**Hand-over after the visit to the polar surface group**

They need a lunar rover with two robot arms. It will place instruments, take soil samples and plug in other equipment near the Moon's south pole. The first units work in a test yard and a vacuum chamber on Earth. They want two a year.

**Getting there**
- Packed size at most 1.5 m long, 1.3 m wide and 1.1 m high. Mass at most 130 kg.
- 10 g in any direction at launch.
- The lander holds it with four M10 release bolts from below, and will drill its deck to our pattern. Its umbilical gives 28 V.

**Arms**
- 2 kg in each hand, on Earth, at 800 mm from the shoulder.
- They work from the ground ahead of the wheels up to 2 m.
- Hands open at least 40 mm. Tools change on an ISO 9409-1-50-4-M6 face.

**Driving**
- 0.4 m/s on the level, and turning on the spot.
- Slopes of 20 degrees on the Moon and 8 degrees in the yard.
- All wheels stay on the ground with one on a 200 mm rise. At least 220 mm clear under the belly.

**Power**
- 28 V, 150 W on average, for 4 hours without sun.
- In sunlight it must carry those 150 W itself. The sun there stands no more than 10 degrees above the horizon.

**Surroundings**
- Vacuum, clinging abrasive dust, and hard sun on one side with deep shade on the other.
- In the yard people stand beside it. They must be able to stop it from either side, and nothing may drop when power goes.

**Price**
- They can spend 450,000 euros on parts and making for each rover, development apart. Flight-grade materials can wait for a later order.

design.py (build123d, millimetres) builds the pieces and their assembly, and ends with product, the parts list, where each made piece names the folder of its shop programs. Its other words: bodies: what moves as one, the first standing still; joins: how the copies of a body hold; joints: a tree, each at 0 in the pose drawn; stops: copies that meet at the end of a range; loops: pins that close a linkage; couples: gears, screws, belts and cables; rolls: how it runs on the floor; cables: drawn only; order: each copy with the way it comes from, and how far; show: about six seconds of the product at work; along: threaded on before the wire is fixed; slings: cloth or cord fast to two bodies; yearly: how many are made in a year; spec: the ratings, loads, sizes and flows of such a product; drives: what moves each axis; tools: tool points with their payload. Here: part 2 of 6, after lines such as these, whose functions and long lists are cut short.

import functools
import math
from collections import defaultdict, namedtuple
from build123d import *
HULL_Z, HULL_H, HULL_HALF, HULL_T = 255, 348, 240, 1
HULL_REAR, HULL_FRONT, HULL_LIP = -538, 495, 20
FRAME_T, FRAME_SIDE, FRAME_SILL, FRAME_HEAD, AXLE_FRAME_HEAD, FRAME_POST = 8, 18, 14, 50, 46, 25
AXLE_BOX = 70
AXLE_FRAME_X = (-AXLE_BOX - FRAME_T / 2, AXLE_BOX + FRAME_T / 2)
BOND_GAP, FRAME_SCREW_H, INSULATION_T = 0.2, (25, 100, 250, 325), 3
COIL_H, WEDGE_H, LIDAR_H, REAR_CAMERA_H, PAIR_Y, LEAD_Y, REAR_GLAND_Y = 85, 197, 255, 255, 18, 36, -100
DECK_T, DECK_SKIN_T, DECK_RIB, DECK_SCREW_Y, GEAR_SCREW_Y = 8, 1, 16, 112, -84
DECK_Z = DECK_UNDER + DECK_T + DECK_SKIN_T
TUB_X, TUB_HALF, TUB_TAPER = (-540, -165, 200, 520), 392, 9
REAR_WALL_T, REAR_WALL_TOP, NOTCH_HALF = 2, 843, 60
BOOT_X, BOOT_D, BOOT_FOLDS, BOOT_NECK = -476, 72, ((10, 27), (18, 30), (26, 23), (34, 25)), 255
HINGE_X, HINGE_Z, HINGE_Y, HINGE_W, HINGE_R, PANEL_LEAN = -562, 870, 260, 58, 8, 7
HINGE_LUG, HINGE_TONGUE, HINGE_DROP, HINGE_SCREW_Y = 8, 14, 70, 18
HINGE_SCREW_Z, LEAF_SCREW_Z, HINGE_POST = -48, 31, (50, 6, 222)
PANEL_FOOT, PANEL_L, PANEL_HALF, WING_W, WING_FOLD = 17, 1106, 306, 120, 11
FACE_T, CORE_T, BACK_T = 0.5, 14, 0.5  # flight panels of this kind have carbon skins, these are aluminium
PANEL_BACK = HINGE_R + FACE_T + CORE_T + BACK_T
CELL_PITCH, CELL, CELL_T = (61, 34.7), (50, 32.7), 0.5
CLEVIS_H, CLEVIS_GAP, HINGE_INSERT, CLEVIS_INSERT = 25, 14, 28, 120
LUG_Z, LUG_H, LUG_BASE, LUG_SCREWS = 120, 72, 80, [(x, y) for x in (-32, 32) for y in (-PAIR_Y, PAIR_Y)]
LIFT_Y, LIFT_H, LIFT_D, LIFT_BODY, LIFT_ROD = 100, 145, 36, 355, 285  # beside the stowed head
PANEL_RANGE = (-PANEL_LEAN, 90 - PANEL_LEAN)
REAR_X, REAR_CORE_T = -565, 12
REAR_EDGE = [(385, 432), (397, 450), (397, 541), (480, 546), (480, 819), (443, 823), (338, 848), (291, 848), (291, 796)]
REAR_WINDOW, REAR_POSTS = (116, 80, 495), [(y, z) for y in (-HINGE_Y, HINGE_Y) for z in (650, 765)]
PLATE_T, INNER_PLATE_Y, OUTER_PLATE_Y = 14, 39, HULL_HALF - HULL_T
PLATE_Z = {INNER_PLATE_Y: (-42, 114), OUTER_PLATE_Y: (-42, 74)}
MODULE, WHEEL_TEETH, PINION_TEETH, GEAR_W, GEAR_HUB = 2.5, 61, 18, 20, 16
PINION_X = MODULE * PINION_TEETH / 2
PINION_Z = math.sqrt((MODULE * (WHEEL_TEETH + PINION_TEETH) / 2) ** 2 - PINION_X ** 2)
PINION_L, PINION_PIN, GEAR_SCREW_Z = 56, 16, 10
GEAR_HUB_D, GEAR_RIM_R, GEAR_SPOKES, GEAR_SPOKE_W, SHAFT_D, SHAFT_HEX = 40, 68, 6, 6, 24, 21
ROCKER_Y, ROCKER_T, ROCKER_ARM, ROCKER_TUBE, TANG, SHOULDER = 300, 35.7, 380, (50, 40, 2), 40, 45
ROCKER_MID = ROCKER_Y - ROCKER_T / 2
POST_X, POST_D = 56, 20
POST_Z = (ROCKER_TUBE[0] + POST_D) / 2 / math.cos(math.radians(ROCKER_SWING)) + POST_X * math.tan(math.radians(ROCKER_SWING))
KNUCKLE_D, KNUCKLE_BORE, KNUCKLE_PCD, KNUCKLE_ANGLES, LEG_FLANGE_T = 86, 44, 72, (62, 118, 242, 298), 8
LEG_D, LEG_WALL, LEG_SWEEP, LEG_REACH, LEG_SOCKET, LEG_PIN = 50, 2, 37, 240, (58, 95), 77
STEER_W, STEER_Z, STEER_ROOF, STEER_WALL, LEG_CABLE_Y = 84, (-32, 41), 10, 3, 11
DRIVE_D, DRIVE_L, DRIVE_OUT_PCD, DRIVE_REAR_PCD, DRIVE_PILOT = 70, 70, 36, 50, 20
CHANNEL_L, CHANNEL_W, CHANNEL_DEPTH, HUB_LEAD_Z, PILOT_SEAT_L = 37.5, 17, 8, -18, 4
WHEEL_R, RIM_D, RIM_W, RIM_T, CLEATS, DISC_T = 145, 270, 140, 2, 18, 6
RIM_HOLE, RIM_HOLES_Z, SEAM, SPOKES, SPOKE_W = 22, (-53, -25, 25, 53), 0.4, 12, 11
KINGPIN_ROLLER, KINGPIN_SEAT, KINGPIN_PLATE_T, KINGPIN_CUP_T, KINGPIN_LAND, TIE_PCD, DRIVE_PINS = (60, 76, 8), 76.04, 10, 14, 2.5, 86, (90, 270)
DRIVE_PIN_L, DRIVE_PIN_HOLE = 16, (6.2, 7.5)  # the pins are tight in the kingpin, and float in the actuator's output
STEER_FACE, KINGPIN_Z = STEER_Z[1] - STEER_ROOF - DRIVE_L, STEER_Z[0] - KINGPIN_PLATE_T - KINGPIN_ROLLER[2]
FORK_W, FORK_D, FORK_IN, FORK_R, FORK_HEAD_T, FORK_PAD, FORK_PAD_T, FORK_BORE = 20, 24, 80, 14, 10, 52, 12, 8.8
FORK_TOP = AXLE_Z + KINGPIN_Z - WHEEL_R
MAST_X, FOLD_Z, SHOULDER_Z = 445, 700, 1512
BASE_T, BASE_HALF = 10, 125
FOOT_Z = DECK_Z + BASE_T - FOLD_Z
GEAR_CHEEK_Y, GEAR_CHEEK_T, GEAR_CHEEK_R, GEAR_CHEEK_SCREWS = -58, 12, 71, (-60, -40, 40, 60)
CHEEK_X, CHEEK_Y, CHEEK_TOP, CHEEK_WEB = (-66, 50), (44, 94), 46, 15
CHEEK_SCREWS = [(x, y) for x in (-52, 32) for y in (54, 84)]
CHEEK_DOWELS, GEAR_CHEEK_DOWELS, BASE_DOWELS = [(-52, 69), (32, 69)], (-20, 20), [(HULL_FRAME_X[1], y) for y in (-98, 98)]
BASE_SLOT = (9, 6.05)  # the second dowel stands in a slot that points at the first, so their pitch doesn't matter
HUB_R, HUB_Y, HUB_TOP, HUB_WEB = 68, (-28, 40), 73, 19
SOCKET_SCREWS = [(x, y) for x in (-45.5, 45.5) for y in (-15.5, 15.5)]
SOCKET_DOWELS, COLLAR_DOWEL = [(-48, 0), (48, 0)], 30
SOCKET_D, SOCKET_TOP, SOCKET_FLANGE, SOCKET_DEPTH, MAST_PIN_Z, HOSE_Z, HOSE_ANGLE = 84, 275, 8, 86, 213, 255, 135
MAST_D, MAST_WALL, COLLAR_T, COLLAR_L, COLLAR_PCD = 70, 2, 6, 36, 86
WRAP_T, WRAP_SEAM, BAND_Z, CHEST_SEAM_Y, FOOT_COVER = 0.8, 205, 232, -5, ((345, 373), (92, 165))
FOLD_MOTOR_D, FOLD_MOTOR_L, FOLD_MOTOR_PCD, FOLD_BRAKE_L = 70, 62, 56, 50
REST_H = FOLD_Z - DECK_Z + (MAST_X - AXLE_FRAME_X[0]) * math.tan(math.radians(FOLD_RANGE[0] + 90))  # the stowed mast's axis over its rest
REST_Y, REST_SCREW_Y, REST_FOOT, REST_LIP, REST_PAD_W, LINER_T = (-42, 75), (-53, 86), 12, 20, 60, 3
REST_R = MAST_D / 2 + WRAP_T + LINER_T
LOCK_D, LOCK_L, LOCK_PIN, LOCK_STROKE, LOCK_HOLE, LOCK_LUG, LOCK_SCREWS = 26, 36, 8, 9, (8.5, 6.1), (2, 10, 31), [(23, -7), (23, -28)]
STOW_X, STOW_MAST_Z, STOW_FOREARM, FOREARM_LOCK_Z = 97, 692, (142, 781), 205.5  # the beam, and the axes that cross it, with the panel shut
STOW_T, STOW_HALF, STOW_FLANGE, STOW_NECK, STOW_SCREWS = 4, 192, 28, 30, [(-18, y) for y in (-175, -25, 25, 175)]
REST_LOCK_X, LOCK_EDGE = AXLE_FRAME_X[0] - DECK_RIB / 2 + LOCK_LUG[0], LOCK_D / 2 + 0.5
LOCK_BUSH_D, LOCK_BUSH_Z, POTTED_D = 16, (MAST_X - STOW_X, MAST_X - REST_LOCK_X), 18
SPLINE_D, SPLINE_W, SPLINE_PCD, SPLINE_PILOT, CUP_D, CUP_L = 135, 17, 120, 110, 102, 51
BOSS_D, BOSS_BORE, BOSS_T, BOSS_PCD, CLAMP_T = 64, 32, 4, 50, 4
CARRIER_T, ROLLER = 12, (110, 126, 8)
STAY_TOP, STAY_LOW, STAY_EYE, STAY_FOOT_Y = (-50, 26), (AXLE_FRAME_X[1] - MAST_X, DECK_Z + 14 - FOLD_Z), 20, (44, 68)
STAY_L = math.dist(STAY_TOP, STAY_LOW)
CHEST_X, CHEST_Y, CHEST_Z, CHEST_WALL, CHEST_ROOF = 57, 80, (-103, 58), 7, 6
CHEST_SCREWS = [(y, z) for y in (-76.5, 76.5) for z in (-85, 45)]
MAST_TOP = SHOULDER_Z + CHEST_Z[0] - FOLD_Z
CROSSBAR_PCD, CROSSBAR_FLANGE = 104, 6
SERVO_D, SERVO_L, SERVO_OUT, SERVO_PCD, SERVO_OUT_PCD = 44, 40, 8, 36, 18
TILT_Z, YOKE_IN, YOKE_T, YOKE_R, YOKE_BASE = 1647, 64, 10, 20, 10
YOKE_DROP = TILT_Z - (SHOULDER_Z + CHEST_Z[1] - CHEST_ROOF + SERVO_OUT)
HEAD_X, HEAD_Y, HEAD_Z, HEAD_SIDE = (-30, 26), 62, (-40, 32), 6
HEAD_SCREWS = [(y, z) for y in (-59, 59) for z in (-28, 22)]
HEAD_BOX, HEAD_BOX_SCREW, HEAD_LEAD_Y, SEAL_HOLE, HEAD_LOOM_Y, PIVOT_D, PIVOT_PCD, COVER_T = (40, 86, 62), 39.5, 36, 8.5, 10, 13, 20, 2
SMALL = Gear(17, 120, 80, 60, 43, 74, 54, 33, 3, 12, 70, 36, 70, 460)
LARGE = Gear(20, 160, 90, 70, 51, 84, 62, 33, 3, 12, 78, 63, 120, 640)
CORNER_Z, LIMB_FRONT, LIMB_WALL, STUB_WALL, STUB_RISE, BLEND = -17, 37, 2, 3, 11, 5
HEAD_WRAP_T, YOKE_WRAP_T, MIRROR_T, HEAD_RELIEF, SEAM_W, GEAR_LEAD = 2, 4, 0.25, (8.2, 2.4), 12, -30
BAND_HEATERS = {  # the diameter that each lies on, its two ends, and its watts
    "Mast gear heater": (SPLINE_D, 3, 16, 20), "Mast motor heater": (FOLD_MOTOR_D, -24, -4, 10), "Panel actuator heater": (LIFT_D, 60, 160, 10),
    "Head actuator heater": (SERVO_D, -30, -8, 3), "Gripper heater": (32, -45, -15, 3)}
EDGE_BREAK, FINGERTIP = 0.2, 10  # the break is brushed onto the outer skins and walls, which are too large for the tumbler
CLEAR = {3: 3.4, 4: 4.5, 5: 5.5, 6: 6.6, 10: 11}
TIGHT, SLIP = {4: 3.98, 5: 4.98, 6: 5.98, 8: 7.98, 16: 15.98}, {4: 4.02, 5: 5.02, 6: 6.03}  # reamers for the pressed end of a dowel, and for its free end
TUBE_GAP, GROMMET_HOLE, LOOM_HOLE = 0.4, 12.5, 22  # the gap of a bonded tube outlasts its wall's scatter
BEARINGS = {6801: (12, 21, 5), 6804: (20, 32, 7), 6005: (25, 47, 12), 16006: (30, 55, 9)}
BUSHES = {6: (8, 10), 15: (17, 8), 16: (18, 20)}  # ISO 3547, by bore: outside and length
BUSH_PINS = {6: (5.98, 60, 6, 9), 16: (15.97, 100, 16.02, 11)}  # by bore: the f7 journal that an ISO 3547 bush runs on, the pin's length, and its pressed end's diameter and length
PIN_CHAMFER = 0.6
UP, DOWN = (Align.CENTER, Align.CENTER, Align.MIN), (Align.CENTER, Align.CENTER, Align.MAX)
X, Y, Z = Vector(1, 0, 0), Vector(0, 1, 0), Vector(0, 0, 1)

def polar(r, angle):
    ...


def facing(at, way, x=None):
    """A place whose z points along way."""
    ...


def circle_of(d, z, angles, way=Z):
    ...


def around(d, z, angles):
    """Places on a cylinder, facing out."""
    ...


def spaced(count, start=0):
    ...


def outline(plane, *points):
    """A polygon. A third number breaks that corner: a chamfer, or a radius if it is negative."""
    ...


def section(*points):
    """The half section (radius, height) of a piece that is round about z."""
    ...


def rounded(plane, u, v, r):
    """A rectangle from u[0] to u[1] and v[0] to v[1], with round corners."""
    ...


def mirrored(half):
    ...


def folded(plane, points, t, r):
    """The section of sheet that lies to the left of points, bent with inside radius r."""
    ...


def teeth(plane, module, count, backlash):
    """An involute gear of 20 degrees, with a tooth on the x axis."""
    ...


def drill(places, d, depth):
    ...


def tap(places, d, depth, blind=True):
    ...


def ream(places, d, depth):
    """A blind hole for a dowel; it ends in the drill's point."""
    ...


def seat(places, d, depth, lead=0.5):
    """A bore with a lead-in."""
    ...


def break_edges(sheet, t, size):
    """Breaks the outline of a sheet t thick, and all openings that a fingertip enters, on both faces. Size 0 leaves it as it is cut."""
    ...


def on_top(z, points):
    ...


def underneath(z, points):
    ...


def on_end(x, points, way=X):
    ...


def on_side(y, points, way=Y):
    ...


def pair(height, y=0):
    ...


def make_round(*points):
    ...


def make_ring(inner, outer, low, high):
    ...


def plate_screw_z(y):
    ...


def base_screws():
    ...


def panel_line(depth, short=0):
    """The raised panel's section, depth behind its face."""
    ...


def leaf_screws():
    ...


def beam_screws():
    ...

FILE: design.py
def make_panel_back(edge=EDGE_BREAK):
    with BuildPart() as skin:
        extrude(folded(Plane.XY.offset(PANEL_FOOT), panel_line(FACE_T + CORE_T, 6), BACK_T, 1.5), PANEL_L)
        drill(on_end(PANEL_BACK, leaf_screws() + beam_screws() + [(LIFT_Y + y, LUG_Z + x) for x, y in LUG_SCREWS]), CLEAR[4], BACK_T)
        break_edges(skin, BACK_T, edge)
    return skin.part


def make_insert(length, hole, places):
    with BuildPart() as insert:
        Box(length, HINGE_W, CORE_T, align=DOWN)
        drill(on_top(0, places), hole, CORE_T)
    return insert.part


def make_hinge_insert():
    return make_insert(HINGE_INSERT, CLEAR[4], [(0, -HINGE_SCREW_Y), (0, HINGE_SCREW_Y)])


def make_clevis_insert():
    with BuildPart() as insert:
        add(make_insert(CLEVIS_INSERT, 4, LUG_SCREWS))
        drill(on_top(0, [(x, 0) for x in (-44, -15, 15, 44)]), 24, CORE_T)
    return insert.part


def make_cell_string(count, cell, pitch):
    """Glass-covered cells along y, joined by their welded tabs."""
    width, length = cell
    with BuildPart() as string:
        with BuildSketch(), Locations(*[(0, k * pitch) for k in range(count)]):
            Polygon(*mirrored([(width / 2 - 2, 0), (width / 2, 2), (width / 2, length)]), align=None)
        extrude(amount=CELL_T)
        Box(2, (count - 1) * pitch + length, CELL_T / 2, align=(Align.CENTER, Align.MIN, Align.MIN))
    return string.part


def make_fixed_leaf():
    wall, top, half = TUB_X[0] - HINGE_X, REAR_WALL_TOP - HINGE_Z, HINGE_W / 2
    with BuildPart() as leaf:
        extrude(outline(Plane.XZ, (-HINGE_R, 0), (-HINGE_R, -HINGE_DROP, -3), (wall, -HINGE_DROP), (wall, top), (HINGE_R, top, -5.5), (HINGE_R, 0)), half, both=True)
        Cylinder(HINGE_R, HINGE_W, rotation=(90, 0, 0))
        with Locations((0, 0, -HINGE_R - 2)):
            Box(30, HINGE_W - 2 * HINGE_LUG, 30, align=UP, mode=Mode.SUBTRACT)
        drill(on_side(half, [(0, 0)]), TIGHT[6], HINGE_W)
        tap(on_end(wall, [(-HINGE_SCREW_Y, HINGE_SCREW_Z), (HINGE_SCREW_Y, HINGE_SCREW_Z)]), 4, 10)
    return leaf.part


def make_panel_leaf():
    half = HINGE_W / 2
    with BuildPart() as leaf:
        extrude(outline(Plane.XZ, (HINGE_R, 0), (HINGE_R, 56), (HINGE_R - 4, 56), (HINGE_R - 4, 43, -5.5), (-HINGE_R, 43, -3), (-HINGE_R, 0)), half, both=True)
        Cylinder(HINGE_R, HINGE_W, rotation=(90, 0, 0))
        with Locations(*[(0, side * (HINGE_TONGUE / 2 + 15), HINGE_R + 2) for side in (-1, 1)]):
            Box(30, 30, 30, align=DOWN, mode=Mode.SUBTRACT)
        drill(on_side(half, [(0, 0)]), BUSHES[6][0], HINGE_W)
        tap(on_end(HINGE_R, [(-HINGE_SCREW_Y, LEAF_SCREW_Z), (HINGE_SCREW_Y, LEAF_SCREW_Z)]), 4, 11)
    return leaf.part


SLEEVE_L = (HINGE_W - HINGE_TONGUE) / 2 - HINGE_LUG - 0.2


def make_hinge_sleeve():
    return make_round((3.015, 0), (HINGE_R, 0, 0.8), (HINGE_R, SLEEVE_L, 0.8), (3.015, SLEEVE_L))


def make_bush_pin(bore):
    """Only its end at z = 0 is at press size."""
    journal, length, d, tight = BUSH_PINS[bore]
    return make_round((0, 0), (d / 2, 0, PIN_CHAMFER), (d / 2, tight - 1), (journal / 2, tight), (journal / 2, length, PIN_CHAMFER), (0, length))


def make_hinge_pin():
    return make_bush_pin(6)


def make_box_tube(w, h, wall, length):
    with BuildPart() as tube:
        with BuildSketch():
            Rectangle(w, h)
            Rectangle(w - 2 * wall, h - 2 * wall, mode=Mode.SUBTRACT)
        extrude(amount=length)
    return tube.part


BEAM = (14, 45, 1.5, 2 * HINGE_Y - HINGE_W - 1)


def make_hinge_beam():
    return make_box_tube(*BEAM)


def make_clevis():
    with BuildPart() as clevis:
        extrude(rounded(Plane.XY, (-11, 11), (-PAIR_Y - 6, PAIR_Y + 6), 4), 6)
        with Locations(*[(0, side * (CLEVIS_GAP / 2 + 3), 6) for side in (-1, 1)]):
            Box(20, 6, CLEVIS_H + 2, align=UP)
        drill(on_side(15, [(0, CLEVIS_H)]), TIGHT[8], 30)
        drill(on_top(6, [(0, -PAIR_Y), (0, PAIR_Y)]), CLEAR[4], 6)
    return clevis.part


def make_panel_lug():
    """It holds the actuator's upper pin 153 from the hinge; x runs up the panel."""
    half, cheek = LUG_BASE / 2, CLEVIS_GAP / 2 + 6
    with BuildPart() as lug:
        Box(LUG_BASE, 2 * PAIR_Y + 12, 6, align=UP)
        extrude(outline(Plane.XZ, (-half, 6), (half, 6), (9, LUG_H + 11, -8), (-9, LUG_H + 11, -8)), cheek, both=True)
        extrude(outline(Plane.XZ, (-half + 9, 10, -6), (half - 9, 10, -6), (14, LUG_H - 21, -6), (-14, LUG_H - 21, -6)), cheek, both=True, mode=Mode.SUBTRACT)
        with Locations((0, 0, LUG_H - 15)):
            Box(LUG_BASE, CLEVIS_GAP, 30, align=UP, mode=Mode.SUBTRACT)
        drill(on_side(cheek, [(0, LUG_H)]), TIGHT[8], 2 * cheek)
        drill(on_top(6, LUG_SCREWS), CLEAR[4], 6)
    return lug.part


def saddles():
    """The axis (y, z) of each tube that the stow beam holds, and the radius of its notch."""
    return [*[((side * STOW_FOREARM[0], STOW_FOREARM[1]), SMALL.spigot / 2 + STUB_WALL + LINER_T) for side in (-1, 1)], ((0, STOW_MAST_Z), REST_R)]


def beam_locks():
    """The noses of the beam's pin pullers, z along their pins."""
    return [facing((0, y - way * r, z), way * Y, -way * X) for ((y, z), r), way in zip(saddles(), (-1, 1, -1))]


def lock_screws(lock, x):
    return [lock * at for at in on_end(x, LOCK_SCREWS, -X)]


def make_stow_beam(edge=EDGE_BREAK):
    """As it hangs under the shut panel."""
    top, arms, mast = HINGE_Z - PANEL_BACK, STOW_FOREARM[1] + LOCK_EDGE, STOW_MAST_Z + LOCK_EDGE
    wing = [(STOW_NECK, arms - 35, -10), (STOW_NECK + 20, arms, -10), (STOW_HALF, arms, -4), (STOW_HALF, top)]
    with BuildPart() as beam:
        extrude(folded(Plane.XZ, [(STOW_T / 2, mast), (STOW_T / 2, top), (-STOW_FLANGE, top)], STOW_T, STOW_T), STOW_HALF, both=True)
        extrude(outline(Plane.YZ, *mirrored(wing), (-50, mast, -4), (REST_Y[1], mast, -4), (REST_Y[1], mast + 18, -4)), 2 * STOW_FLANGE, both=True, mode=Mode.INTERSECT)
        for axis, r in saddles():
            drill(on_end(STOW_T / 2, [axis]), 2 * r, STOW_T)
        drill(on_end(STOW_T / 2, [(0, arms + 14)]), 36, STOW_T)
        drill([at for lock in beam_locks() for at in lock_screws(lock, -STOW_T / 2)], CLEAR[6], STOW_T)
        drill(on_top(top, STOW_SCREWS), CLEAR[4], STOW_T)
        break_edges(beam, STOW_T, edge)
    return beam.part


def make_saddle_liner(r):
    """A channel that grips the edge of a notch of that radius."""
    with BuildPart() as liner:
        with BuildSketch(Plane.YZ):
            Circle(r + LINER_T)
            Circle(r - LINER_T, mode=Mode.SUBTRACT)
            Polygon((0, 0), polar(4 * r, 30), polar(4 * r, 150), align=None, mode=Mode.INTERSECT)
        extrude(amount=STOW_T, both=True)
        with BuildSketch(Plane.YZ):
            Circle(2 * r)
            Circle(r, mode=Mode.SUBTRACT)
        extrude(amount=STOW_T / 2, both=True, mode=Mode.SUBTRACT)
    return liner.part


def make_lock_case():
    """A pin puller, from its nose; it is screwed on by the lug along its side."""
    r, (near, far, reach), floor = LOCK_PIN / 2 + 0.03, LOCK_LUG, 10 - LOCK_L
    with BuildPart() as case:
        revolve(section((0, 0), (LOCK_D / 2, 0, 1), (LOCK_D / 2, -LOCK_L, 1), (0, -LOCK_L)), Axis.Z)
        extrude(rounded(Plane.YZ.offset(near), (0, reach), (-LOCK_L, 0), 5), far - near)
        revolve(section((0, 0), (r, 0), (r, floor + 4 + LOCK_STROKE), (7, floor + 4 + LOCK_STROKE), (7, floor), (0, floor)), Axis.Z, mode=Mode.SUBTRACT)
        drill(lock_screws(Pos(), near), 6, far - near)
    return case.part


def make_lock_pin():
    """Pulled in."""
    floor = 10 - LOCK_L
    return make_round((0, 0), (LOCK_PIN / 2, 0, 1), (LOCK_PIN / 2, floor + 4), (6.97, floor + 4), (6.97, floor), (0, floor))


LIFT_FOOT = Vector(HULL_REAR + FRAME_T + CLEVIS_H, LIFT_Y, HULL_Z + LIFT_H)


def lift_head(turn=0):
    """The actuator's upper pin, with the panel turned that far from where it stands."""
    return (Pos(HINGE_X, 0, HINGE_Z) * Rot(0, PANEL_LEAN + turn, 0) * Pos(PANEL_BACK + LUG_H, LIFT_Y, LUG_Z)).position


LIFT_LONG, LIFT_NOW, LIFT_SHORT = ((lift_head(turn) - LIFT_FOOT).length for turn in (PANEL_RANGE[0], 0, PANEL_RANGE[1]))


def lift_eye():
    Cylinder(10, CLEVIS_GAP - 0.2, rotation=(90, 0, 0))
    drill(on_side(10, [(0, 0)]), 8.05, 20)


def make_lift_case():
    floor, roof = LIFT_SHORT - LIFT_ROD, LIFT_LONG - LIFT_ROD + 10
    with BuildPart() as case:
        revolve(section((0, 7), (6, 7), (6, 18), (LIFT_D / 2, 18, 2), (LIFT_D / 2, LIFT_BODY, 4), (6.05, LIFT_BODY), (6.05, roof), (12, roof), (12, floor), (0, floor)), Axis.Z)
        lift_eye()
    return case.part


def make_lift_rod():
    with BuildPart() as rod:
        revolve(section((0, -7), (6, -7), (6, 10 - LIFT_ROD), (11.95, 10 - LIFT_ROD), (11.95, -LIFT_ROD), (0, -LIFT_ROD)), Axis.Z)
        lift_eye()
    return rod.part


def make_lift_boot():
    """A cloth gaiter from the deck's hole to the actuator's case, which swings in it."""
    way, origin = (lift_head() - LIFT_FOOT).normalized(), Vector(BOOT_X, LIFT_Y, DECK_Z)
    neck = [LIFT_FOOT + way * length - origin for length in (BOOT_NECK, BOOT_NECK + 8)]
    rings = [(Plane((0, 0, z), Y, Z), BOOT_D / 2) for z in (0, 2)] + [(Plane((neck[0].X * z / neck[0].Z, 0, z), Y, Z), r) for z, r in BOOT_FOLDS] + [(Plane(at, Y, way), LIFT_D / 2) for at in neck]
    with BuildPart() as boot:
        Cylinder(BOOT_D / 2 + 7, 2, align=UP)
        for wall, mode in ((1.5, Mode.ADD), (0, Mode.SUBTRACT)):
            for plane, r in rings:
                with BuildSketch(plane):
                    Circle(r + wall)
            loft(ruled=True, mode=mode)
    return boot.part


def make_rear_layer(t, post_hole=0, edge=0):
    """A skin or the core of the rear panel."""
    width, height, middle = REAR_WINDOW
    with BuildPart() as layer:
        extrude(outline(Plane.YZ, *mirrored(REAR_EDGE)), t)
        extrude(rounded(Plane.YZ, (-width / 2, width / 2), (middle - height / 2, middle + height / 2), 3), t, mode=Mode.SUBTRACT)
        if post_hole:
            drill(on_end(t, REAR_POSTS), post_hole, t)
        break_edges(layer, t, edge)
    return layer.part


def make_rear_face(edge=EDGE_BREAK):
    return make_rear_layer(FACE_T, edge=edge)


def make_rear_back(edge=EDGE_BREAK):
    return make_rear_layer(BACK_T, 16.3, edge)


def make_rear_post():
    length = TUB_X[0] - REAR_X - FACE_T
    with BuildPart() as post:
        revolve(section((0, 0), (8, 0, 0.5), (8, -length, 0.5), (0, -length)), Axis.Z)
        tap([Pos()], 4, 10)
    return post.part


# ---------------------------------------------------------------- rockers, legs and wheels
def make_bearing_plate(y):
    """x along the rover, y up; the bearing goes in from z = 0. The inner plates carry the pinions, the outer ones the stop posts."""
    _, d, width = BEARINGS[16006 if y == INNER_PLATE_Y else 6005]
    with BuildPart() as plate:
        extrude(rounded(Plane.XY, (-AXLE_BOX, AXLE_BOX), PLATE_Z[y], 3), -PLATE_T)
        seat([Pos()], d, width)
        drill([Pos()], d - 6, PLATE_T)
        for x in ((-62, -d / 2 - 8), (d / 2 + 8, 62)):
            extrude(rounded(Plane.XY, x, (-20, 30), 9), -PLATE_T, mode=Mode.SUBTRACT)
        if y == INNER_PLATE_Y:
            extrude(rounded(Plane.XY, (-56, 56), (42, 76), 12), -PLATE_T, mode=Mode.SUBTRACT)
            drill(on_top(0, [(-PINION_X, PINION_Z), (PINION_X, PINION_Z)]), TIGHT[PINION_PIN], PLATE_T)
        else:
            extrude(rounded(Plane.XY, (-34, 34), (38, 62), 10), -PLATE_T, mode=Mode.SUBTRACT)
            drill(on_top(0, [(-POST_X, POST_Z), (POST_X, POST_Z)]), CLEAR[10], PLATE_T)
        for way in (-X, X):
            tap(on_end(AXLE_BOX * way.X, [(z, -PLATE_T / 2) for z in plate_screw_z(y)], way), 4, 10)
            drill(on_end(AXLE_BOX * way.X, [(0, -PLATE_T / 2)], way), TIGHT[6], 10)
    return plate.part


def make_stop_post():
    with BuildPart() as post:
        revolve(section((0, 0), (POST_D / 2, 0, 0.3), (POST_D / 2, -56, 1), (0, -56)), Axis.Z)
        tap([Pos()], 10, 19)
        drill(on_side(POST_D / 2, [(0, -48)]), 4.5, POST_D)
    return post.part


def hexagon(across):
    """Its flats face x."""
    return [polar(across / 2 / math.cos(math.radians(30)), a) for a in spaced(6, 30)]


def rocker_shaft_section():
    """z runs outward from the middle of the rover. Only its bearing's seat is at press size."""
    inner, hub = INNER_PLATE_Y - 1 - GEAR_W - GEAR_HUB, ROCKER_Y - ROCKER_T
    land, r = OUTER_PLATE_Y - BEARINGS[6005][2] - 1, SHAFT_D / 2 - 0.02
    return [(0, inner), (r, inner, 1), (r, land - 2), (12.505, land), (12.505, OUTER_PLATE_Y), (15.5, OUTER_PLATE_Y), (15.5, hub), (12.48, hub), (12.48, ROCKER_Y, 1), (0, ROCKER_Y)]


def make_rocker_shaft():
    """Its inner end is a hexagon in the differential wheel."""
    with BuildPart() as shaft:
        revolve(section(*rocker_shaft_section()), Axis.Z)
        with BuildSketch():
            Circle(SHAFT_D)
            Polygon(*hexagon(SHAFT_HEX - 0.05), align=None, mode=Mode.SUBTRACT)
        extrude(amount=INNER_PLATE_Y + BEARINGS[16006][2] + 1, dir=Z, mode=Mode.SUBTRACT)
        tap(on_end(SHAFT_HEX / 2, [(0, GEAR_SCREW_Z)]), 6, SHAFT_HEX, blind=False)
        drill(on_side(13, [(0, ROCKER_MID)]), TIGHT[8], 26)
    return shaft.part


def wheel_section(bore):
    """The hub of a differential wheel, with the journal of its own bearing."""
    face, (journal, _, width), r = INNER_PLATE_Y - 1, BEARINGS[16006], GEAR_HUB_D / 2
    return [(bore / 2, face - GEAR_W - GEAR_HUB), (r, face - GEAR_W - GEAR_HUB, 1), (r, face), (journal / 2 + 3, face), (journal / 2 + 3, INNER_PLATE_Y),
            (journal / 2 + 0.005, INNER_PLATE_Y), (journal / 2 + 0.005, INNER_PLATE_Y + width, 0.5), (bore / 2, INNER_PLATE_Y + width)]


def make_differential_wheel():
    """Quenched and tempered; its teeth run in molybdenum disulphide grease."""
    rim = Plane.XY.offset(INNER_PLATE_Y - 1 - GEAR_W)
    with BuildPart() as wheel:
        extrude(teeth(rim, MODULE, WHEEL_TEETH, 0.15), GEAR_W)
        revolve(section(*wheel_section(0)), Axis.Z)
        with BuildSketch(rim):
            Circle(GEAR_RIM_R)
            Circle(GEAR_HUB_D / 2 + 2, mode=Mode.SUBTRACT)
            with PolarLocations(GEAR_RIM_R / 2, GEAR_SPOKES, 30):
                Rectangle(GEAR_RIM_R + 2, GEAR_SPOKE_W, mode=Mode.SUBTRACT)
            fillet(vertices(), 6.5)
        extrude(amount=GEAR_W, dir=Z, mode=Mode.SUBTRACT)
        extrude(outline(Plane.XY, *hexagon(SHAFT_HEX)), 2 * INNER_PLATE_Y, mode=Mode.SUBTRACT)
        drill(on_end(GEAR_HUB_D / 2, [(0, GEAR_SCREW_Z)]), CLEAR[6], GEAR_HUB_D / 2)
        drill(on_end(GEAR_HUB_D / 2, [(0, GEAR_SCREW_Z)]), 11, 2)
    return wheel.part


def make_differential_pinion():
    with BuildPart() as pinion:
        extrude(teeth(Plane.XY, MODULE, PINION_TEETH, 0.15), PINION_L)
        seat([Pos(0, 0, PINION_L)], BUSHES[PINION_PIN][0], PINION_L)
    return pinion.part


def make_pinion_pin():
    """It is pressed into the right plate, and the left one slides over it."""
    return make_bush_pin(PINION_PIN)


SPACER_L = 2 * INNER_PLATE_Y - PINION_L - 0.4


def make_pinion_spacer():
    return make_round((PINION_PIN / 2 + 0.25, 0), (11, 0, 0.5), (11, SPACER_L, 0.5), (PINION_PIN / 2 + 0.25, SPACER_L))


def rocker_fitting(d, ways):
    """A boss of diameter d with a plug toward each of ways."""
    half, t = ROCKER_TUBE[0] / 2 - ROCKER_TUBE[2] - TUBE_GAP / 2, ROCKER_T
    with BuildSketch() as plan:
        Circle(d / 2)
        for way in ways:
            with Locations((way * (SHOULDER + TANG) / 2, 0)):
                Rectangle(SHOULDER + TANG, 2 * half)
        fillet([v for v in plan.vertices() if abs(math.hypot(v.X, v.Y) - d / 2) < 0.01 and abs(abs(v.Y) - half) < 0.01], 8.5)
        chamfer([v for v in plan.vertices() if abs(v.X) > SHOULDER + TANG - 1], 1)
    extrude(plan.sketch, t / 2, both=True)
    drill(on_top(t / 2, [(way * (SHOULDER + 12), 0) for way in ways]), 24, t)
    drill(on_top(t / 2, [(way * (SHOULDER + TANG - 8), 0) for way in ways]), TIGHT[6], t)


def make_rocker_hub():
    with BuildPart() as hub:
        rocker_fitting(64, (-1, 1))
        seat([Pos(0, 0, ROCKER_T / 2)], 25, ROCKER_T)
        drill(on_side(32, [(0, 0)]), TIGHT[8], 64)
    return hub.part


def make_rocker_knuckle():
    with BuildPart() as knuckle:
        rocker_fitting(KNUCKLE_D, (-1,))
        seat([Pos(0, 0, ROCKER_T / 2)], KNUCKLE_BORE, ROCKER_T)
        drill(underneath(-ROCKER_T / 2, [(0, 0)]), KNUCKLE_PCD - 10, 26)
        tap(circle_of(KNUCKLE_PCD, ROCKER_T / 2, KNUCKLE_ANGLES), 6, 14)
    return knuckle.part


ROCKER_TUBE_L = ROCKER_ARM - 2 * SHOULDER


def make_rocker_tube():
    height, width, wall = ROCKER_TUBE
    with BuildPart() as tube:
        add(make_box_tube(height, width, wall, ROCKER_TUBE_L))
        drill(on_side(width, [(0, TANG - 8), (0, ROCKER_TUBE_L - TANG + 8)]), TIGHT[6], 2 * width)
    return tube.part


def make_leg_flange():
    with BuildPart() as flange:
        revolve(section((17, -3), (KNUCKLE_BORE / 2 - 0.02, -3, 0.5), (KNUCKLE_BORE / 2 - 0.02, 0), (KNUCKLE_D / 2, 0), (KNUCKLE_D / 2, LEG_FLANGE_T, 1), (17, LEG_FLANGE_T)), Axis.Z)
        drill(circle_of(KNUCKLE_PCD, LEG_FLANGE_T, KNUCKLE_ANGLES), CLEAR[6], LEG_FLANGE_T)
    return flange.part


def make_leg_tube():
    with BuildPart() as tube:
        add(make_ring(LEG_D - 2 * LEG_WALL, LEG_D, -LEG_D, LEG_REACH - LEG_SOCKET[0]))
        split(bisect_by=Plane.XY.rotated((0, -LEG_SWEEP, 0)))
        drill(on_side(LEG_D / 2, [(0, LEG_REACH - LEG_PIN)]), TIGHT[6], LEG_D)
    return tube.part


def tie_bolts(z, way=Z):
    return circle_of(TIE_PCD, z, spaced(4, 45), way)

def make_steering_housing():
    """x points along the leg, toward the hull. The actuator's plug lies in a bay that is open below."""
    low, top = STEER_Z
    half, boss, room = STEER_W / 2, 30, STEER_W / 2 - STEER_WALL
    with BuildPart() as housing:
        extrude(outline(Plane.XY.offset(low), (-half, -half, -22), (half, -half, -14), (half + 10, -boss, -11), (LEG_SOCKET[1], -boss, -3), (LEG_SOCKET[1], boss, -3),
                        (half + 10, boss, -11), (half, half, -14), (-half, half, -22)), top - low)
        with Locations((half + 6, 0, -low)):
            Box(60, STEER_W, 20, align=(Align.MIN, Align.CENTER, Align.MIN), mode=Mode.SUBTRACT)
        extrude(rounded(Plane.XY.offset(low), (-room, room), (-room, room), 19), top - low - STEER_ROOF, mode=Mode.SUBTRACT)
        extrude(rounded(Plane.XY.offset(low), (0, LEG_SOCKET[0] - 4), (-20, 20), 8.5), 14 - low, mode=Mode.SUBTRACT)
        with BuildSketch(Plane.XY.offset(low)), Locations((CHANNEL_L / 2, 0)):
            SlotCenterToCenter(CHANNEL_L, CHANNEL_W)
        extrude(amount=top - low - STEER_ROOF + CHANNEL_DEPTH, mode=Mode.SUBTRACT)
        seat(on_end(LEG_SOCKET[1], [(0, 0)]), LEG_D + TUBE_GAP, LEG_SOCKET[1] - LEG_SOCKET[0])
        drill(on_top(-low, [(LEG_PIN, 0)]), TIGHT[6], -2 * low)
        drill(circle_of(DRIVE_REAR_PCD, top, spaced(4, 45)), CLEAR[5], STEER_ROOF)
        tap(tie_bolts(top), 5, STEER_ROOF, blind=False)
        seat(underneath(top - STEER_ROOF, [(0, 0)]), DRIVE_PILOT, PILOT_SEAT_L)
        drill(on_end(LEG_SOCKET[0], [(LEG_CABLE_Y, 0)]), 16, 12)
    return housing.part


def kingpin_blank(t):
    """It hangs from z = 0, and its bore leaves a land for the bearing's outer ring."""
    extrude(rounded(Plane.XY, *[(-STEER_W / 2, STEER_W / 2)] * 2, 22), -t)
    drill([Pos()], KINGPIN_ROLLER[1] - 2 * KINGPIN_LAND, t)
    drill(tie_bolts(0), CLEAR[5], t)


def make_kingpin_plate():
    with BuildPart() as plate:
        kingpin_blank(KINGPIN_PLATE_T)
    return plate.part


def make_kingpin_cup():
    with BuildPart() as cup:
        kingpin_blank(KINGPIN_CUP_T)
        seat([Pos()], KINGPIN_SEAT, KINGPIN_ROLLER[2])
        drill(tie_bolts(-KINGPIN_CUP_T, -Z), 9.5, 5)
    return cup.part


def make_kingpin():
    """From the fork's head, against which it clamps the bearing's inner ring."""
    r, width, pilot = KINGPIN_ROLLER[0] / 2 - 0.02, KINGPIN_ROLLER[2], DRIVE_PILOT / 2
    rim, top = KINGPIN_ROLLER[0] / 2 + KINGPIN_LAND, STEER_FACE - KINGPIN_Z - 0.5
    with BuildPart() as pin:
        revolve(section((6, -3), (pilot - 0.02, -3, 0.5), (pilot - 0.02, 0), (r, 0, 0.5), (r, width), (rim, width), (rim, top), (pilot, top, 0.5), (pilot, top - 3), (6, top - 3)), Axis.Z)
        tap(circle_of(DRIVE_REAR_PCD, top, spaced(4, 45)), 5, top, blind=False)
        seat(circle_of(DRIVE_OUT_PCD, top, DRIVE_PINS), TIGHT[6], top)
    return pin.part


def make_fork():
    """From the wheel's middle; y points toward the hull."""
    top, back, pad, half = FORK_TOP - FORK_HEAD_T, FORK_IN + FORK_D, FORK_IN + FORK_PAD_T, FORK_PAD / 2
    with BuildPart() as fork:
        extrude(outline(Plane.YZ, (-28, FORK_TOP), (28, FORK_TOP), (28, top), (back, top, -FORK_R - FORK_D + 6), (back, half + 4), (pad, 15, -8.5), (pad, 0), (FORK_IN, 0),
                        (FORK_IN, top - FORK_D, -FORK_R), (20, top - FORK_D), (-22, top, -10), (-28, top)), FORK_W / 2, both=True)
        with Locations((0, 0, top)):
            Cylinder(KINGPIN_ROLLER[0] / 2 + KINGPIN_LAND, FORK_HEAD_T, align=UP)
        with Locations((0, FORK_IN + FORK_PAD_T / 2, 0)):
            Box(FORK_PAD, FORK_PAD_T, FORK_PAD)
        drill(circle_of(DRIVE_REAR_PCD, FORK_TOP, spaced(4, 45)), CLEAR[5], FORK_HEAD_T)
        seat([Pos(0, 0, FORK_TOP)], DRIVE_PILOT, 3.5)
        drill([Pos(0, 0, FORK_TOP)], FORK_BORE, FORK_HEAD_T + FORK_D)
        drill(on_side(pad, [polar(DRIVE_REAR_PCD / 2, a) for a in spaced(4, 45)]), CLEAR[5], FORK_PAD_T)
        drill(on_side(pad, [(0, 0)]), DRIVE_PILOT, FORK_PAD_T)
    return fork.part


def make_wheel_rim():
    with BuildPart() as rim:
        add(make_ring(RIM_D - 2 * RIM_T, RIM_D, -RIM_W / 2, RIM_W / 2))
        with Locations((RIM_D / 2, 0, 0)):
            Box(10, SEAM, RIM_W, mode=Mode.SUBTRACT)
        drill([at for z in RIM_HOLES_Z for at in around(RIM_D, z, spaced(CLEATS, 180 / CLEATS))], RIM_HOLE, 4)
    return rim.part


def make_wheel_disc():
    r = RIM_D / 2 - RIM_T - 0.1
    with BuildPart() as disc:
        Cylinder(r, DISC_T, align=UP)
        with BuildSketch() as windows:
            Circle(r - 9)
            Circle(36, mode=Mode.SUBTRACT)
            with PolarLocations(r / 2, SPOKES):
                Rectangle(r, SPOKE_W, mode=Mode.SUBTRACT)
            fillet(windows.vertices(), 4)
        extrude(amount=DISC_T, dir=Z, mode=Mode.SUBTRACT)
        drill(circle_of(DRIVE_OUT_PCD, DISC_T, spaced(6)), CLEAR[4], DISC_T)
        drill([Pos(0, 0, DISC_T)], DRIVE_PILOT, DISC_T)
    return disc.part


CLEAT_H = WHEEL_R - RIM_D / 2


def make_cleat():
    with BuildPart() as cleat:
        extrude(outline(Plane.XY, (0, 0), (CLEAT_H, 0), (CLEAT_H, RIM_T), (RIM_T, RIM_T), (RIM_T, CLEAT_H), (0, CLEAT_H)), RIM_W / 2, both=True)
    return cleat.part


def make_drive_case():
    """A sealed wheel or steering actuator, from its output face."""
    with BuildPart() as case:
        revolve(section((6, -DRIVE_L - 3), (DRIVE_PILOT / 2 - 0.02, -DRIVE_L - 3), (DRIVE_PILOT / 2 - 0.02, -DRIVE_L), (DRIVE_D / 2, -DRIVE_L, 2), (DRIVE_D / 2, -3, 1), (23.05, -3), (23.05, -12), (27, -12), (27, -20), (6, -20)), Axis.Z)
        drill(underneath(-DRIVE_L, [polar(DRIVE_REAR_PCD / 2, a) for a in spaced(4, 45)]), 5, 10)
    return case.part


def make_drive_output():
    with BuildPart() as output:
        revolve(section((6, 3), (DRIVE_PILOT / 2 - 0.02, 3, 0.5), (DRIVE_PILOT / 2 - 0.02, 0), (23, 0), (23, -12.05), (26.95, -12.05), (26.95, -19.95), (6, -19.95)), Axis.Z)
        drill(circle_of(DRIVE_OUT_PCD, 0, spaced(6)), 4, 10)
        seat(circle_of(DRIVE_OUT_PCD, 0, DRIVE_PINS), *DRIVE_PIN_HOLE)
    return output.part


# ---------------------------------------------------------------- mast, chest and head
def cheek_screws():
    return CHEEK_SCREWS + [(x, GEAR_CHEEK_Y - GEAR_CHEEK_T / 2) for x in GEAR_CHEEK_SCREWS]


def cheek_dowels():
    return CHEEK_DOWELS + [(x, GEAR_CHEEK_Y - GEAR_CHEEK_T / 2) for x in GEAR_CHEEK_DOWELS]


def spline_screws(z, way=Z):
    return circle_of(SPLINE_PCD, z, spaced(16), way)


def boss_screws(z, way=Z):
    return circle_of(BOSS_PCD, z, spaced(8, 22.5), way)


def make_mast_base():
    with BuildPart() as base:
        extrude(rounded(Plane.XY, (-GEAR_CHEEK_R, GEAR_CHEEK_R), (-BASE_HALF, BASE_HALF), 12), BASE_T)
        extrude(rounded(Plane.XY, (-50, 50), (-46, 34), 12), BASE_T, mode=Mode.SUBTRACT)
        drill(on_top(BASE_T, [(x - MAST_X, y) for x, y in base_screws()] + cheek_screws()), CLEAR[5], BASE_T)
        drill(underneath(0, cheek_screws()), 9.5, 5.5)
        first, second = [(x - MAST_X, y) for x, y in BASE_DOWELS]
        drill(on_top(BASE_T, [first]), SLIP[6], BASE_T)
        with BuildSketch(), Locations(second):
            SlotOverall(*BASE_SLOT, rotation=90)
        extrude(amount=BASE_T, mode=Mode.SUBTRACT)
        drill(on_top(BASE_T, cheek_dowels()), TIGHT[6], BASE_T)
    return base.part


def make_gear_cheek():
    """y points up; the gear sits on z = 0."""
    with BuildPart() as cheek:
        with BuildSketch(Plane.XY.offset(2)):
            Circle(GEAR_CHEEK_R)
            Rectangle(2 * GEAR_CHEEK_R, -FOOT_Z, align=(Align.CENTER, Align.MAX))
        extrude(amount=-GEAR_CHEEK_T - 2)
        seat([Pos(0, 0, 2)], SPLINE_D + 0.06, 2)
        seat([Pos()], 40, GEAR_CHEEK_T)
        drill(circle_of(FOLD_MOTOR_PCD, 0, spaced(4, 45)), CLEAR[5], GEAR_CHEEK_T)
        drill(circle_of(FOLD_MOTOR_PCD, 0, spaced(4, 45)), 9.5, 5)
        drill(spline_screws(0), CLEAR[6], GEAR_CHEEK_T)
        tap(on_side(FOOT_Z, [(x, -GEAR_CHEEK_T / 2) for x in GEAR_CHEEK_SCREWS], -Y), 5, 13)
        ream(on_side(FOOT_Z, [(x, -GEAR_CHEEK_T / 2) for x in GEAR_CHEEK_DOWELS], -Y), SLIP[6], 9)
    return cheek.part


def make_bearing_carrier():
    """It is bolted on with the circular spline, and carries the hub's roller bearing round the cup."""
    top, land, pilot = SPLINE_W + CARRIER_T, HUB_Y[0] - GEAR_CHEEK_Y, SPLINE_PILOT / 2 + 0.03
    bore, seat_r = CUP_D / 2 + 1, ROLLER[0] / 2 - 0.02
    with BuildPart() as carrier:
        revolve(section((pilot, SPLINE_W, 0.4), (SPLINE_D / 2, SPLINE_W), (SPLINE_D / 2, top, 0.5), (seat_r + 1.5, top), (seat_r + 1.5, land), (seat_r, land),
                        (seat_r, land + ROLLER[2], 0.5), (bore, land + ROLLER[2]), (bore, SPLINE_W + 4.5), (pilot, SPLINE_W + 4.5)), Axis.Z)
        tap(spline_screws(top), 6, CARRIER_T, blind=False)
    return carrier.part


def make_clamp_ring():
    """It keeps the screws' heads off the cup's diaphragm."""
    with BuildPart() as ring:
        revolve(section((BOSS_BORE / 2, 0), (BOSS_D / 2 + 1.5, 0), (BOSS_D / 2 + 1.5, CLAMP_T, 1.5), (BOSS_BORE / 2, CLAMP_T)), Axis.Z)
        drill(boss_screws(CLAMP_T), CLEAR[10], CLAMP_T)
    return ring.part


def make_bearing_cheek():
    (rear, front), (inner, outer) = CHEEK_X, CHEEK_Y
    with BuildPart() as cheek:
        extrude(outline(Plane.XZ.offset(-outer), (rear, FOOT_Z), (front, FOOT_Z), (front, CHEEK_TOP, -24), (rear, CHEEK_TOP, -24)), outer - inner)
        extrude(rounded(Plane.XZ.offset(-outer), (-40, front - 5), (FOOT_Z + 19, CHEEK_TOP - 5), 16), outer - inner - CHEEK_WEB, mode=Mode.SUBTRACT)
        seat(on_side(inner, [(0, 0)], -Y), BEARINGS[6005][1], BEARINGS[6005][2])
        drill(on_side(inner, [(0, 0)], -Y), 41, CHEEK_WEB)
        tap(on_side(inner + CHEEK_WEB, [(0, -31), (0, 31)]), 3, 8)
        tap(on_side(outer, [STAY_TOP]), 6, 13)
        tap(underneath(FOOT_Z, CHEEK_SCREWS), 5, 13)
        ream(underneath(FOOT_Z, CHEEK_DOWELS), SLIP[6], 9)
    return cheek.part


def make_mast_hub():
    near, far = HUB_Y
    boss, gear = GEAR_CHEEK_Y + CUP_L, facing((0, GEAR_CHEEK_Y, 0), Y, -X)
    with BuildPart() as hub:
        with BuildSketch(Plane.XZ.offset(-far)) as plan:
            Circle(HUB_R)
            Rectangle(2 * HUB_R, HUB_TOP, align=(Align.CENTER, Align.MIN))
            fillet(plan.vertices().group_by(Axis.Y)[-1], 5)
        extrude(amount=far - near)
        seat(on_side(near, [(0, 0)], -Y), ROLLER[1] + 0.04, ROLLER[2])
        drill(on_side(near, [(0, 0)], -Y), ROLLER[1] - 5, boss - near - 2)
        seat(on_side(boss - 2, [(0, 0)], -Y), BOSS_D + 0.06, 2)
        with BuildSketch(Plane.XZ.offset(-far)):
            Circle(HUB_R - 5)
            Circle(19, mode=Mode.SUBTRACT)
        extrude(amount=far - boss - HUB_WEB, mode=Mode.SUBTRACT)
        seat(on_side(far, [(0, 0)]), 25, far - boss)
        tap([gear * at for at in boss_screws(CUP_L, -Z)], 10, HUB_WEB, blind=False)
        tap(on_top(HUB_TOP, SOCKET_SCREWS), 6, 14)
        ream(on_top(HUB_TOP, SOCKET_DOWELS), TIGHT[6], 10)
    return hub.part


def make_trunnion():
    hub, cheek = HUB_Y[1], CHEEK_Y[0]
    return make_round((0, hub - 28), (12.48, hub - 28, 1), (12.48, hub), (15.5, hub), (15.5, cheek), (12.505, cheek), (12.505, cheek + 13, 0.5), (10, cheek + 13), (10, cheek + CHEEK_WEB + 12, 0.5), (0, cheek + CHEEK_WEB + 12))


def make_mast_socket():
    r, top, floor = SOCKET_D / 2, HUB_TOP + SOCKET_FLANGE, SOCKET_TOP - SOCKET_DEPTH
    with BuildPart() as socket:
        revolve(section((r - 3, HUB_TOP, 0.5), (56, HUB_TOP), (56, top, 1), (r, top), (r, SOCKET_TOP, 3), ((MAST_D + TUBE_GAP) / 2, SOCKET_TOP, 1), ((MAST_D + TUBE_GAP) / 2, floor),
                        (MAST_D / 2 - MAST_WALL, floor), (MAST_D / 2 - MAST_WALL, floor - 4), (r - 3, floor - 10)), Axis.Z)
        drill(on_top(top, SOCKET_SCREWS), CLEAR[6], SOCKET_FLANGE)
        drill(on_top(top, SOCKET_DOWELS), SLIP[6], SOCKET_FLANGE)
        drill(around(SOCKET_D, MAST_PIN_Z, [90]), TIGHT[8], SOCKET_D)
        drill(around(SOCKET_D, HOSE_Z, [HOSE_ANGLE]), 25, 14)
    return socket.part


def lock_bushes(d, turn=0):
    """On the mast's left side."""
    return [around(d, z, [90 - turn])[0] for z in LOCK_BUSH_Z]


def make_lock_bush():
    r = LOCK_BUSH_D / 2
    with BuildPart() as bush:
        revolve(section((0, -9.5), (r - 0.05, -9.5, 0.5), (r - 0.05, 0), (r + 1.5, 0), (r + 1.5, 1, 0.3), (0, 1)), Axis.Z)
        ream([Pos(0, 0, 1)], *LOCK_HOLE)
    return bush.part


def make_mast_tube():
    with BuildPart() as tube:
        add(make_ring(MAST_D - 2 * MAST_WALL, MAST_D, SOCKET_TOP - SOCKET_DEPTH, MAST_TOP - COLLAR_T))
        drill(around(MAST_D, MAST_PIN_Z, [90]), TIGHT[8], MAST_D)
        drill(around(MAST_D, HOSE_Z, [HOSE_ANGLE]), 26, 10)
        drill(lock_bushes(MAST_D), LOCK_BUSH_D, 5)
        drill(around(MAST_D, MAST_TOP - COLLAR_T - COLLAR_L / 2, spaced(4, 45)), CLEAR[4], 4)
    return tube.part


def make_mast_collar():
    """From the chest's underside."""
    plug = MAST_D / 2 - MAST_WALL - 0.35
    with BuildPart() as collar:
        revolve(section((26, 3), (29.95, 3, 0.5), (29.95, 0), (49, 0), (49, -COLLAR_T, 1), (plug, -COLLAR_T), (plug, -COLLAR_T - COLLAR_L, 1), (26, -COLLAR_T - COLLAR_L)), Axis.Z)
        drill(circle_of(COLLAR_PCD, 0, spaced(6)), CLEAR[5], COLLAR_T)
        drill(circle_of(COLLAR_PCD, 0, [COLLAR_DOWEL]), SLIP[4], COLLAR_T)
        tap(around(2 * plug, -COLLAR_T - COLLAR_L / 2, spaced(4, 45)), 4, 8, blind=False)
    return collar.part


def make_stay():
    low, top = STAY_EYE, STAY_L - STAY_EYE
    with BuildPart() as stay:
        revolve(section((0, low), (9, low, 2), (9, top - 100), (5.5, top - 88), (5.5, top, 0.5), (0, top)), Axis.Z)
        tap([Pos(0, 0, top), facing((0, 0, low), -Z)], 6, 16)
    return stay.part


def make_stay_foot():
    with BuildPart() as foot:
        extrude(rounded(Plane.XY, (-10, 10), (STAY_FOOT_Y[0] - 10, CHEEK_Y[1]), 3), 24)
        drill(on_top(24, [(0, y) for y in STAY_FOOT_Y]), CLEAR[5], 24)
        drill(on_top(24, [(0, y) for y in STAY_FOOT_Y]), 9.5, 16)
        tap(on_side(CHEEK_Y[1], [(0, STAY_LOW[1] + FOLD_Z - DECK_Z)]), 6, 13)
    return foot.part


def rest_lock():
    """The nose of the rest's pin puller."""
    return facing((REST_LOCK_X - AXLE_FRAME_X[0], REST_R, REST_H), -Y, -X)


def make_mast_rest():
    """The stowed mast lies in it. Its screws go through the deck into the axle frame."""
    (right, left), toes = REST_Y, (REST_SCREW_Y[0] - 7, REST_SCREW_Y[1] + 7)
    with BuildPart() as rest:
        extrude(outline(Plane.YZ, (toes[0], 0), (toes[1], 0), (toes[1], REST_FOOT), (left, REST_FOOT, -5.5), (left, REST_H - LOCK_EDGE), (0, REST_H - LOCK_EDGE), (0, REST_H - REST_LIP),
                        (right, REST_H - REST_LIP), (right, REST_FOOT, -5.5), (toes[0], REST_FOOT)), DECK_RIB / 2, both=True)
        drill(on_end(DECK_RIB / 2, [(0, REST_H)]), 2 * REST_R, DECK_RIB)
        for window, top in (((-32, -4), 29), ((4, 32), 29), ((40, 66), 40)):
            extrude(rounded(Plane.YZ, window, (8, top), 6), DECK_RIB / 2, both=True, mode=Mode.SUBTRACT)
        drill(lock_screws(rest_lock(), LOCK_LUG[0] - DECK_RIB), CLEAR[6], DECK_RIB)
        drill(on_top(REST_FOOT, [(0, y) for y in REST_SCREW_Y]), CLEAR[5], REST_FOOT)
    return rest.part


def make_rest_pad():
    with BuildPart() as pad:
        with BuildSketch(Plane.YZ):
            Circle(REST_R)
            Circle(REST_R - LINER_T, mode=Mode.SUBTRACT)
            Rectangle(REST_PAD_W, REST_R + 1, align=(Align.CENTER, Align.MAX), mode=Mode.INTERSECT)
        extrude(amount=DECK_RIB / 2, both=True)
    return pad.part


def make_mast_wrap():
    """Its overlap runs along z, on the +x side."""
    low, top = SOCKET_TOP + 0.5, MAST_TOP - COLLAR_T - COLLAR_L
    with BuildPart() as wrap:
        add(make_ring(MAST_D + 0.04, MAST_D + 2 * WRAP_T, low, top))
        revolve(section((MAST_D / 2 + WRAP_T / 2, low), (MAST_D / 2 + 2 * WRAP_T, low), (MAST_D / 2 + 2 * WRAP_T, top), (MAST_D / 2 + WRAP_T / 2, top)), Axis.Z, 20)
        drill(lock_bushes(MAST_D + 4, WRAP_SEAM), LOCK_BUSH_D + 4, 6)
    return wrap.part


def make_mast_band():
    with BuildPart() as band:
        add(make_ring(SOCKET_D, SOCKET_D + 1.2, -2.5, 2.5))
        with Locations(*around(SOCKET_D + 0.4, 0, [270])):
            Box(7, 9, 3.5, align=UP)
    return band.part


def make_chest_wrap():
    """It is thin on top, where the yoke passes, and its overlap ends in the seam down the chest's back."""
    (low, top), t, front = CHEST_Z, INSULATION_T, CHEST_X + COVER_T
    with BuildPart() as wrap:
        extrude(outline(Plane.XZ, (-CHEST_X - t, low - t, -t), (front + t, low - t, -t), (front + t, top + WRAP_T, -t), (-CHEST_X - t, top + WRAP_T, -12)), CHEST_Y + t, both=True)
        extrude(rounded(Plane.YZ.offset(-CHEST_X - t), (-CHEST_Y, CHEST_SEAM_Y), (low + 1, top - 12), 2), -WRAP_T)
        extrude(outline(Plane.XZ, (-CHEST_X, low), (front, low), (front, top), (-CHEST_X, top, -10)), CHEST_Y + 0.5, both=True, mode=Mode.SUBTRACT)
        drill(on_side(CHEST_Y + t, [(0, 0)]), 2 * CHEST_X - 0.6, 2 * (CHEST_Y + t))
        drill([Pos(0, 0, low)], COLLAR_PCD + 13, t)
        drill([Pos(0, 0, top + WRAP_T)], SERVO_D, WRAP_T)
        drill(on_end(front + 2, CHEST_SCREWS), 6.2, 2)
    return wrap.part


def make_gear_wrap():
    """Round the mast gear and its heater."""
    d = SPLINE_D + 0.64
    with BuildPart() as wrap:
        add(make_ring(d, d + 2 * INSULATION_T, 2.5, SPLINE_W + CARRIER_T))
        drill(around(d + 2 * INSULATION_T, 8, [GEAR_LEAD]), 3, INSULATION_T + 1)
    return wrap.part


def make_band_heater(name):
    d, low, high, _ = BAND_HEATERS[name]
    return make_ring(d + 0.04, d + 0.6, low, high)


def make_foot_cover():
    with BuildPart() as cover:
        extrude(rounded(Plane.XY, *FOOT_COVER, 3), INSULATION_T)
    return cover.part


def make_chest():
    low, top = CHEST_Z
    with BuildPart() as chest:
        extrude(outline(Plane.XZ, (-CHEST_X, low), (CHEST_X, low), (CHEST_X, top), (-CHEST_X, top, -10)), CHEST_Y, both=True)
        extrude(rounded(Plane.YZ.offset(CHEST_X), (CHEST_WALL - CHEST_Y, CHEST_Y - CHEST_WALL), (low + CHEST_WALL, top - CHEST_ROOF), 11), 4 - 2 * CHEST_X, mode=Mode.SUBTRACT)
        for way in (-Y, Y):
            seat(on_side(CHEST_Y * way.Y, [(0, 0)], way), LARGE.d + 2 * LIMB_WALL - 10, 18)
            tap(on_side(CHEST_Y * way.Y, [polar(CROSSBAR_PCD / 2, a) for a in spaced(4, 45)], way), 5, CHEST_WALL, blind=False)
            drill(on_side(CHEST_Y * way.Y, [(CROSSBAR_PCD / 2, 0)], way), TIGHT[4], CHEST_WALL)
        seat(underneath(low, [(0, 0)]), 60, CHEST_WALL)
        tap(circle_of(COLLAR_PCD, low, spaced(6), -Z), 5, CHEST_WALL, blind=False)
        drill(circle_of(COLLAR_PCD, low, [COLLAR_DOWEL], -Z), TIGHT[4], CHEST_WALL)
        drill([Pos(0, 0, top)], 28, CHEST_ROOF)
        drill(circle_of(SERVO_PCD, top, spaced(4, 45)), CLEAR[3], CHEST_ROOF)
        tap(on_end(CHEST_X, CHEST_SCREWS), 3, 7)
    return chest.part


def make_cover(half, heights, screws):
    with BuildPart() as cover:
        extrude(rounded(Plane.YZ, (-half, half), heights, 2), COVER_T)
        drill(on_end(COVER_T, screws), CLEAR[3], COVER_T)
    return cover.part


def make_chest_cover():
    return make_cover(CHEST_Y + 0.5, CHEST_Z, CHEST_SCREWS)


def make_head_face():
    with BuildPart() as face:
        add(make_cover(HEAD_Y + 1, HEAD_Z, HEAD_SCREWS))
        drill(on_end(COVER_T, pair(0)), CLEAR[4], COVER_T)
        drill(on_end(COVER_T, [(LEAD_Y, 0)]), 12, COVER_T)
    return face.part


def make_yoke():
    out, floor = YOKE_IN + YOKE_T, YOKE_BASE - YOKE_DROP
    with BuildPart() as yoke:
        extrude(outline(Plane.YZ, *mirrored([(out, -YOKE_DROP, -14), (out, YOKE_R), (YOKE_IN, YOKE_R), (YOKE_IN, floor, -14)])), YOKE_R, both=True)
        fillet(yoke.edges().filter_by(Axis.Y).group_by(Axis.Z)[-1], YOKE_R - 1)
        for face, depth, bore in ((Pos(0, 0, floor), YOKE_BASE, YOKE_BASE), (facing((0, -out, 0), -Y, X), YOKE_T, 4)):  # the cheek shuts the tilt actuator's bore
            drill([face], SEAL_HOLE, bore)
            drill([face * at for at in circle_of(SERVO_OUT_PCD, 0, spaced(4, 45))], CLEAR[3], depth)
            drill([face * at for at in circle_of(SERVO_OUT_PCD, 0, spaced(4, 45))], 6.5, 4)
        drill(on_side(out, [(0, 0)]), PIVOT_D, YOKE_T)
        tap(on_side(out, [(-PIVOT_PCD / 2, 0), (PIVOT_PCD / 2, 0)]), 3, YOKE_T, blind=False)
    return yoke.part


def make_head():
    (rear, front), (low, top) = HEAD_X, HEAD_Z
    with BuildPart() as head:
        extrude(outline(Plane.XZ, (rear, low, -5), (front, low), (front, top), (rear, top, -5)), HEAD_Y, both=True)
        extrude(rounded(Plane.YZ.offset(front), (HEAD_SIDE - HEAD_Y, HEAD_Y - HEAD_SIDE), (low + 3, top - 3), 6), rear - front + 3, mode=Mode.SUBTRACT)
        drill(on_side(-HEAD_Y, [(0, 0)], -Y), 28, HEAD_SIDE)
        drill(on_side(-HEAD_Y, [polar(SERVO_PCD / 2, a) for a in spaced(4, 45)], -Y), CLEAR[3], HEAD_SIDE)
        seat(on_side(HEAD_Y, [(0, 0)]), BEARINGS[6801][1], BEARINGS[6801][2], 0.3)
        drill(on_side(HEAD_Y, [(0, 0)]), 18, HEAD_SIDE)
        drill(on_end(rear + 3, [(-HEAD_BOX_SCREW, 0), (HEAD_BOX_SCREW, 0)]), CLEAR[3], 3)
        drill(on_end(rear + 3, [(HEAD_LOOM_Y, 0)]), LOOM_HOLE, 3)
        drill(underneath(low, [(0, HEAD_LEAD_Y)]), SEAL_HOLE, 3)
        tap(on_end(front, HEAD_SCREWS), 3, 7)
    return head.part


def make_head_pivot():
    r, shoulder = PIVOT_D / 2 - 0.02, HEAD_Y - YOKE_IN - YOKE_T
    with BuildPart() as pivot:
        revolve(section((0, 2), (14, 2, 0.5), (14, 0), (r, 0), (r, shoulder), (6.005, shoulder), (6.005, shoulder - 5, 0.3), (0, shoulder - 5)), Axis.Z)
        drill(circle_of(PIVOT_PCD, 2, spaced(2)), CLEAR[3], 2)
    return pivot.part


def make_head_box():
    """The camera electronics are bonded to its back; their heat leaves by the radiator film on its back and top, and by the black plate under it."""
    depth, width, height = HEAD_BOX
    with BuildPart() as box:
        extrude(rounded(Plane.YZ, (-width / 2, width / 2), (-height / 2, height / 2), 3), -depth)
        extrude(rounded(Plane.YZ, (7 - width / 2, width / 2 - 7), (2.5 - height / 2, height / 2 - 2.5), 8), 3 - depth, mode=Mode.SUBTRACT)
        tap(on_end(0, [(-HEAD_BOX_SCREW, 0), (HEAD_BOX_SCREW, 0)]), 3, 8.5)
    return box.part


def make_head_radiator():
    depth, width, _ = HEAD_BOX
    with BuildPart() as plate:
        extrude(rounded(Plane.XY, (15 - depth, 0), (3 - width / 2, width / 2 - 3), 2), -COVER_T)
    return plate.part


# With the one on the head's top, these films give 0.013 m2 that face space: 6 W at 45 C
def make_head_box_film():
    depth, width, height = HEAD_BOX
    with BuildPart() as film:
        extrude(outline(Plane.XZ, (-1, height / 2), (-depth, height / 2), (-depth, 1 - height / 2), (-depth - MIRROR_T, 1 - height / 2),
                        (-depth - MIRROR_T, height / 2 + MIRROR_T), (-1, height / 2 + MIRROR_T)), width / 2 - 3, both=True)
    return film.part


def make_head_film():
    with BuildPart() as film:
        extrude(rounded(Plane.XY.offset(HEAD_Z[1]), (HEAD_X[0] + 5, HEAD_X[1]), (1 - HEAD_Y, HEAD_Y - 1), 2), MIRROR_T)
    return film.part
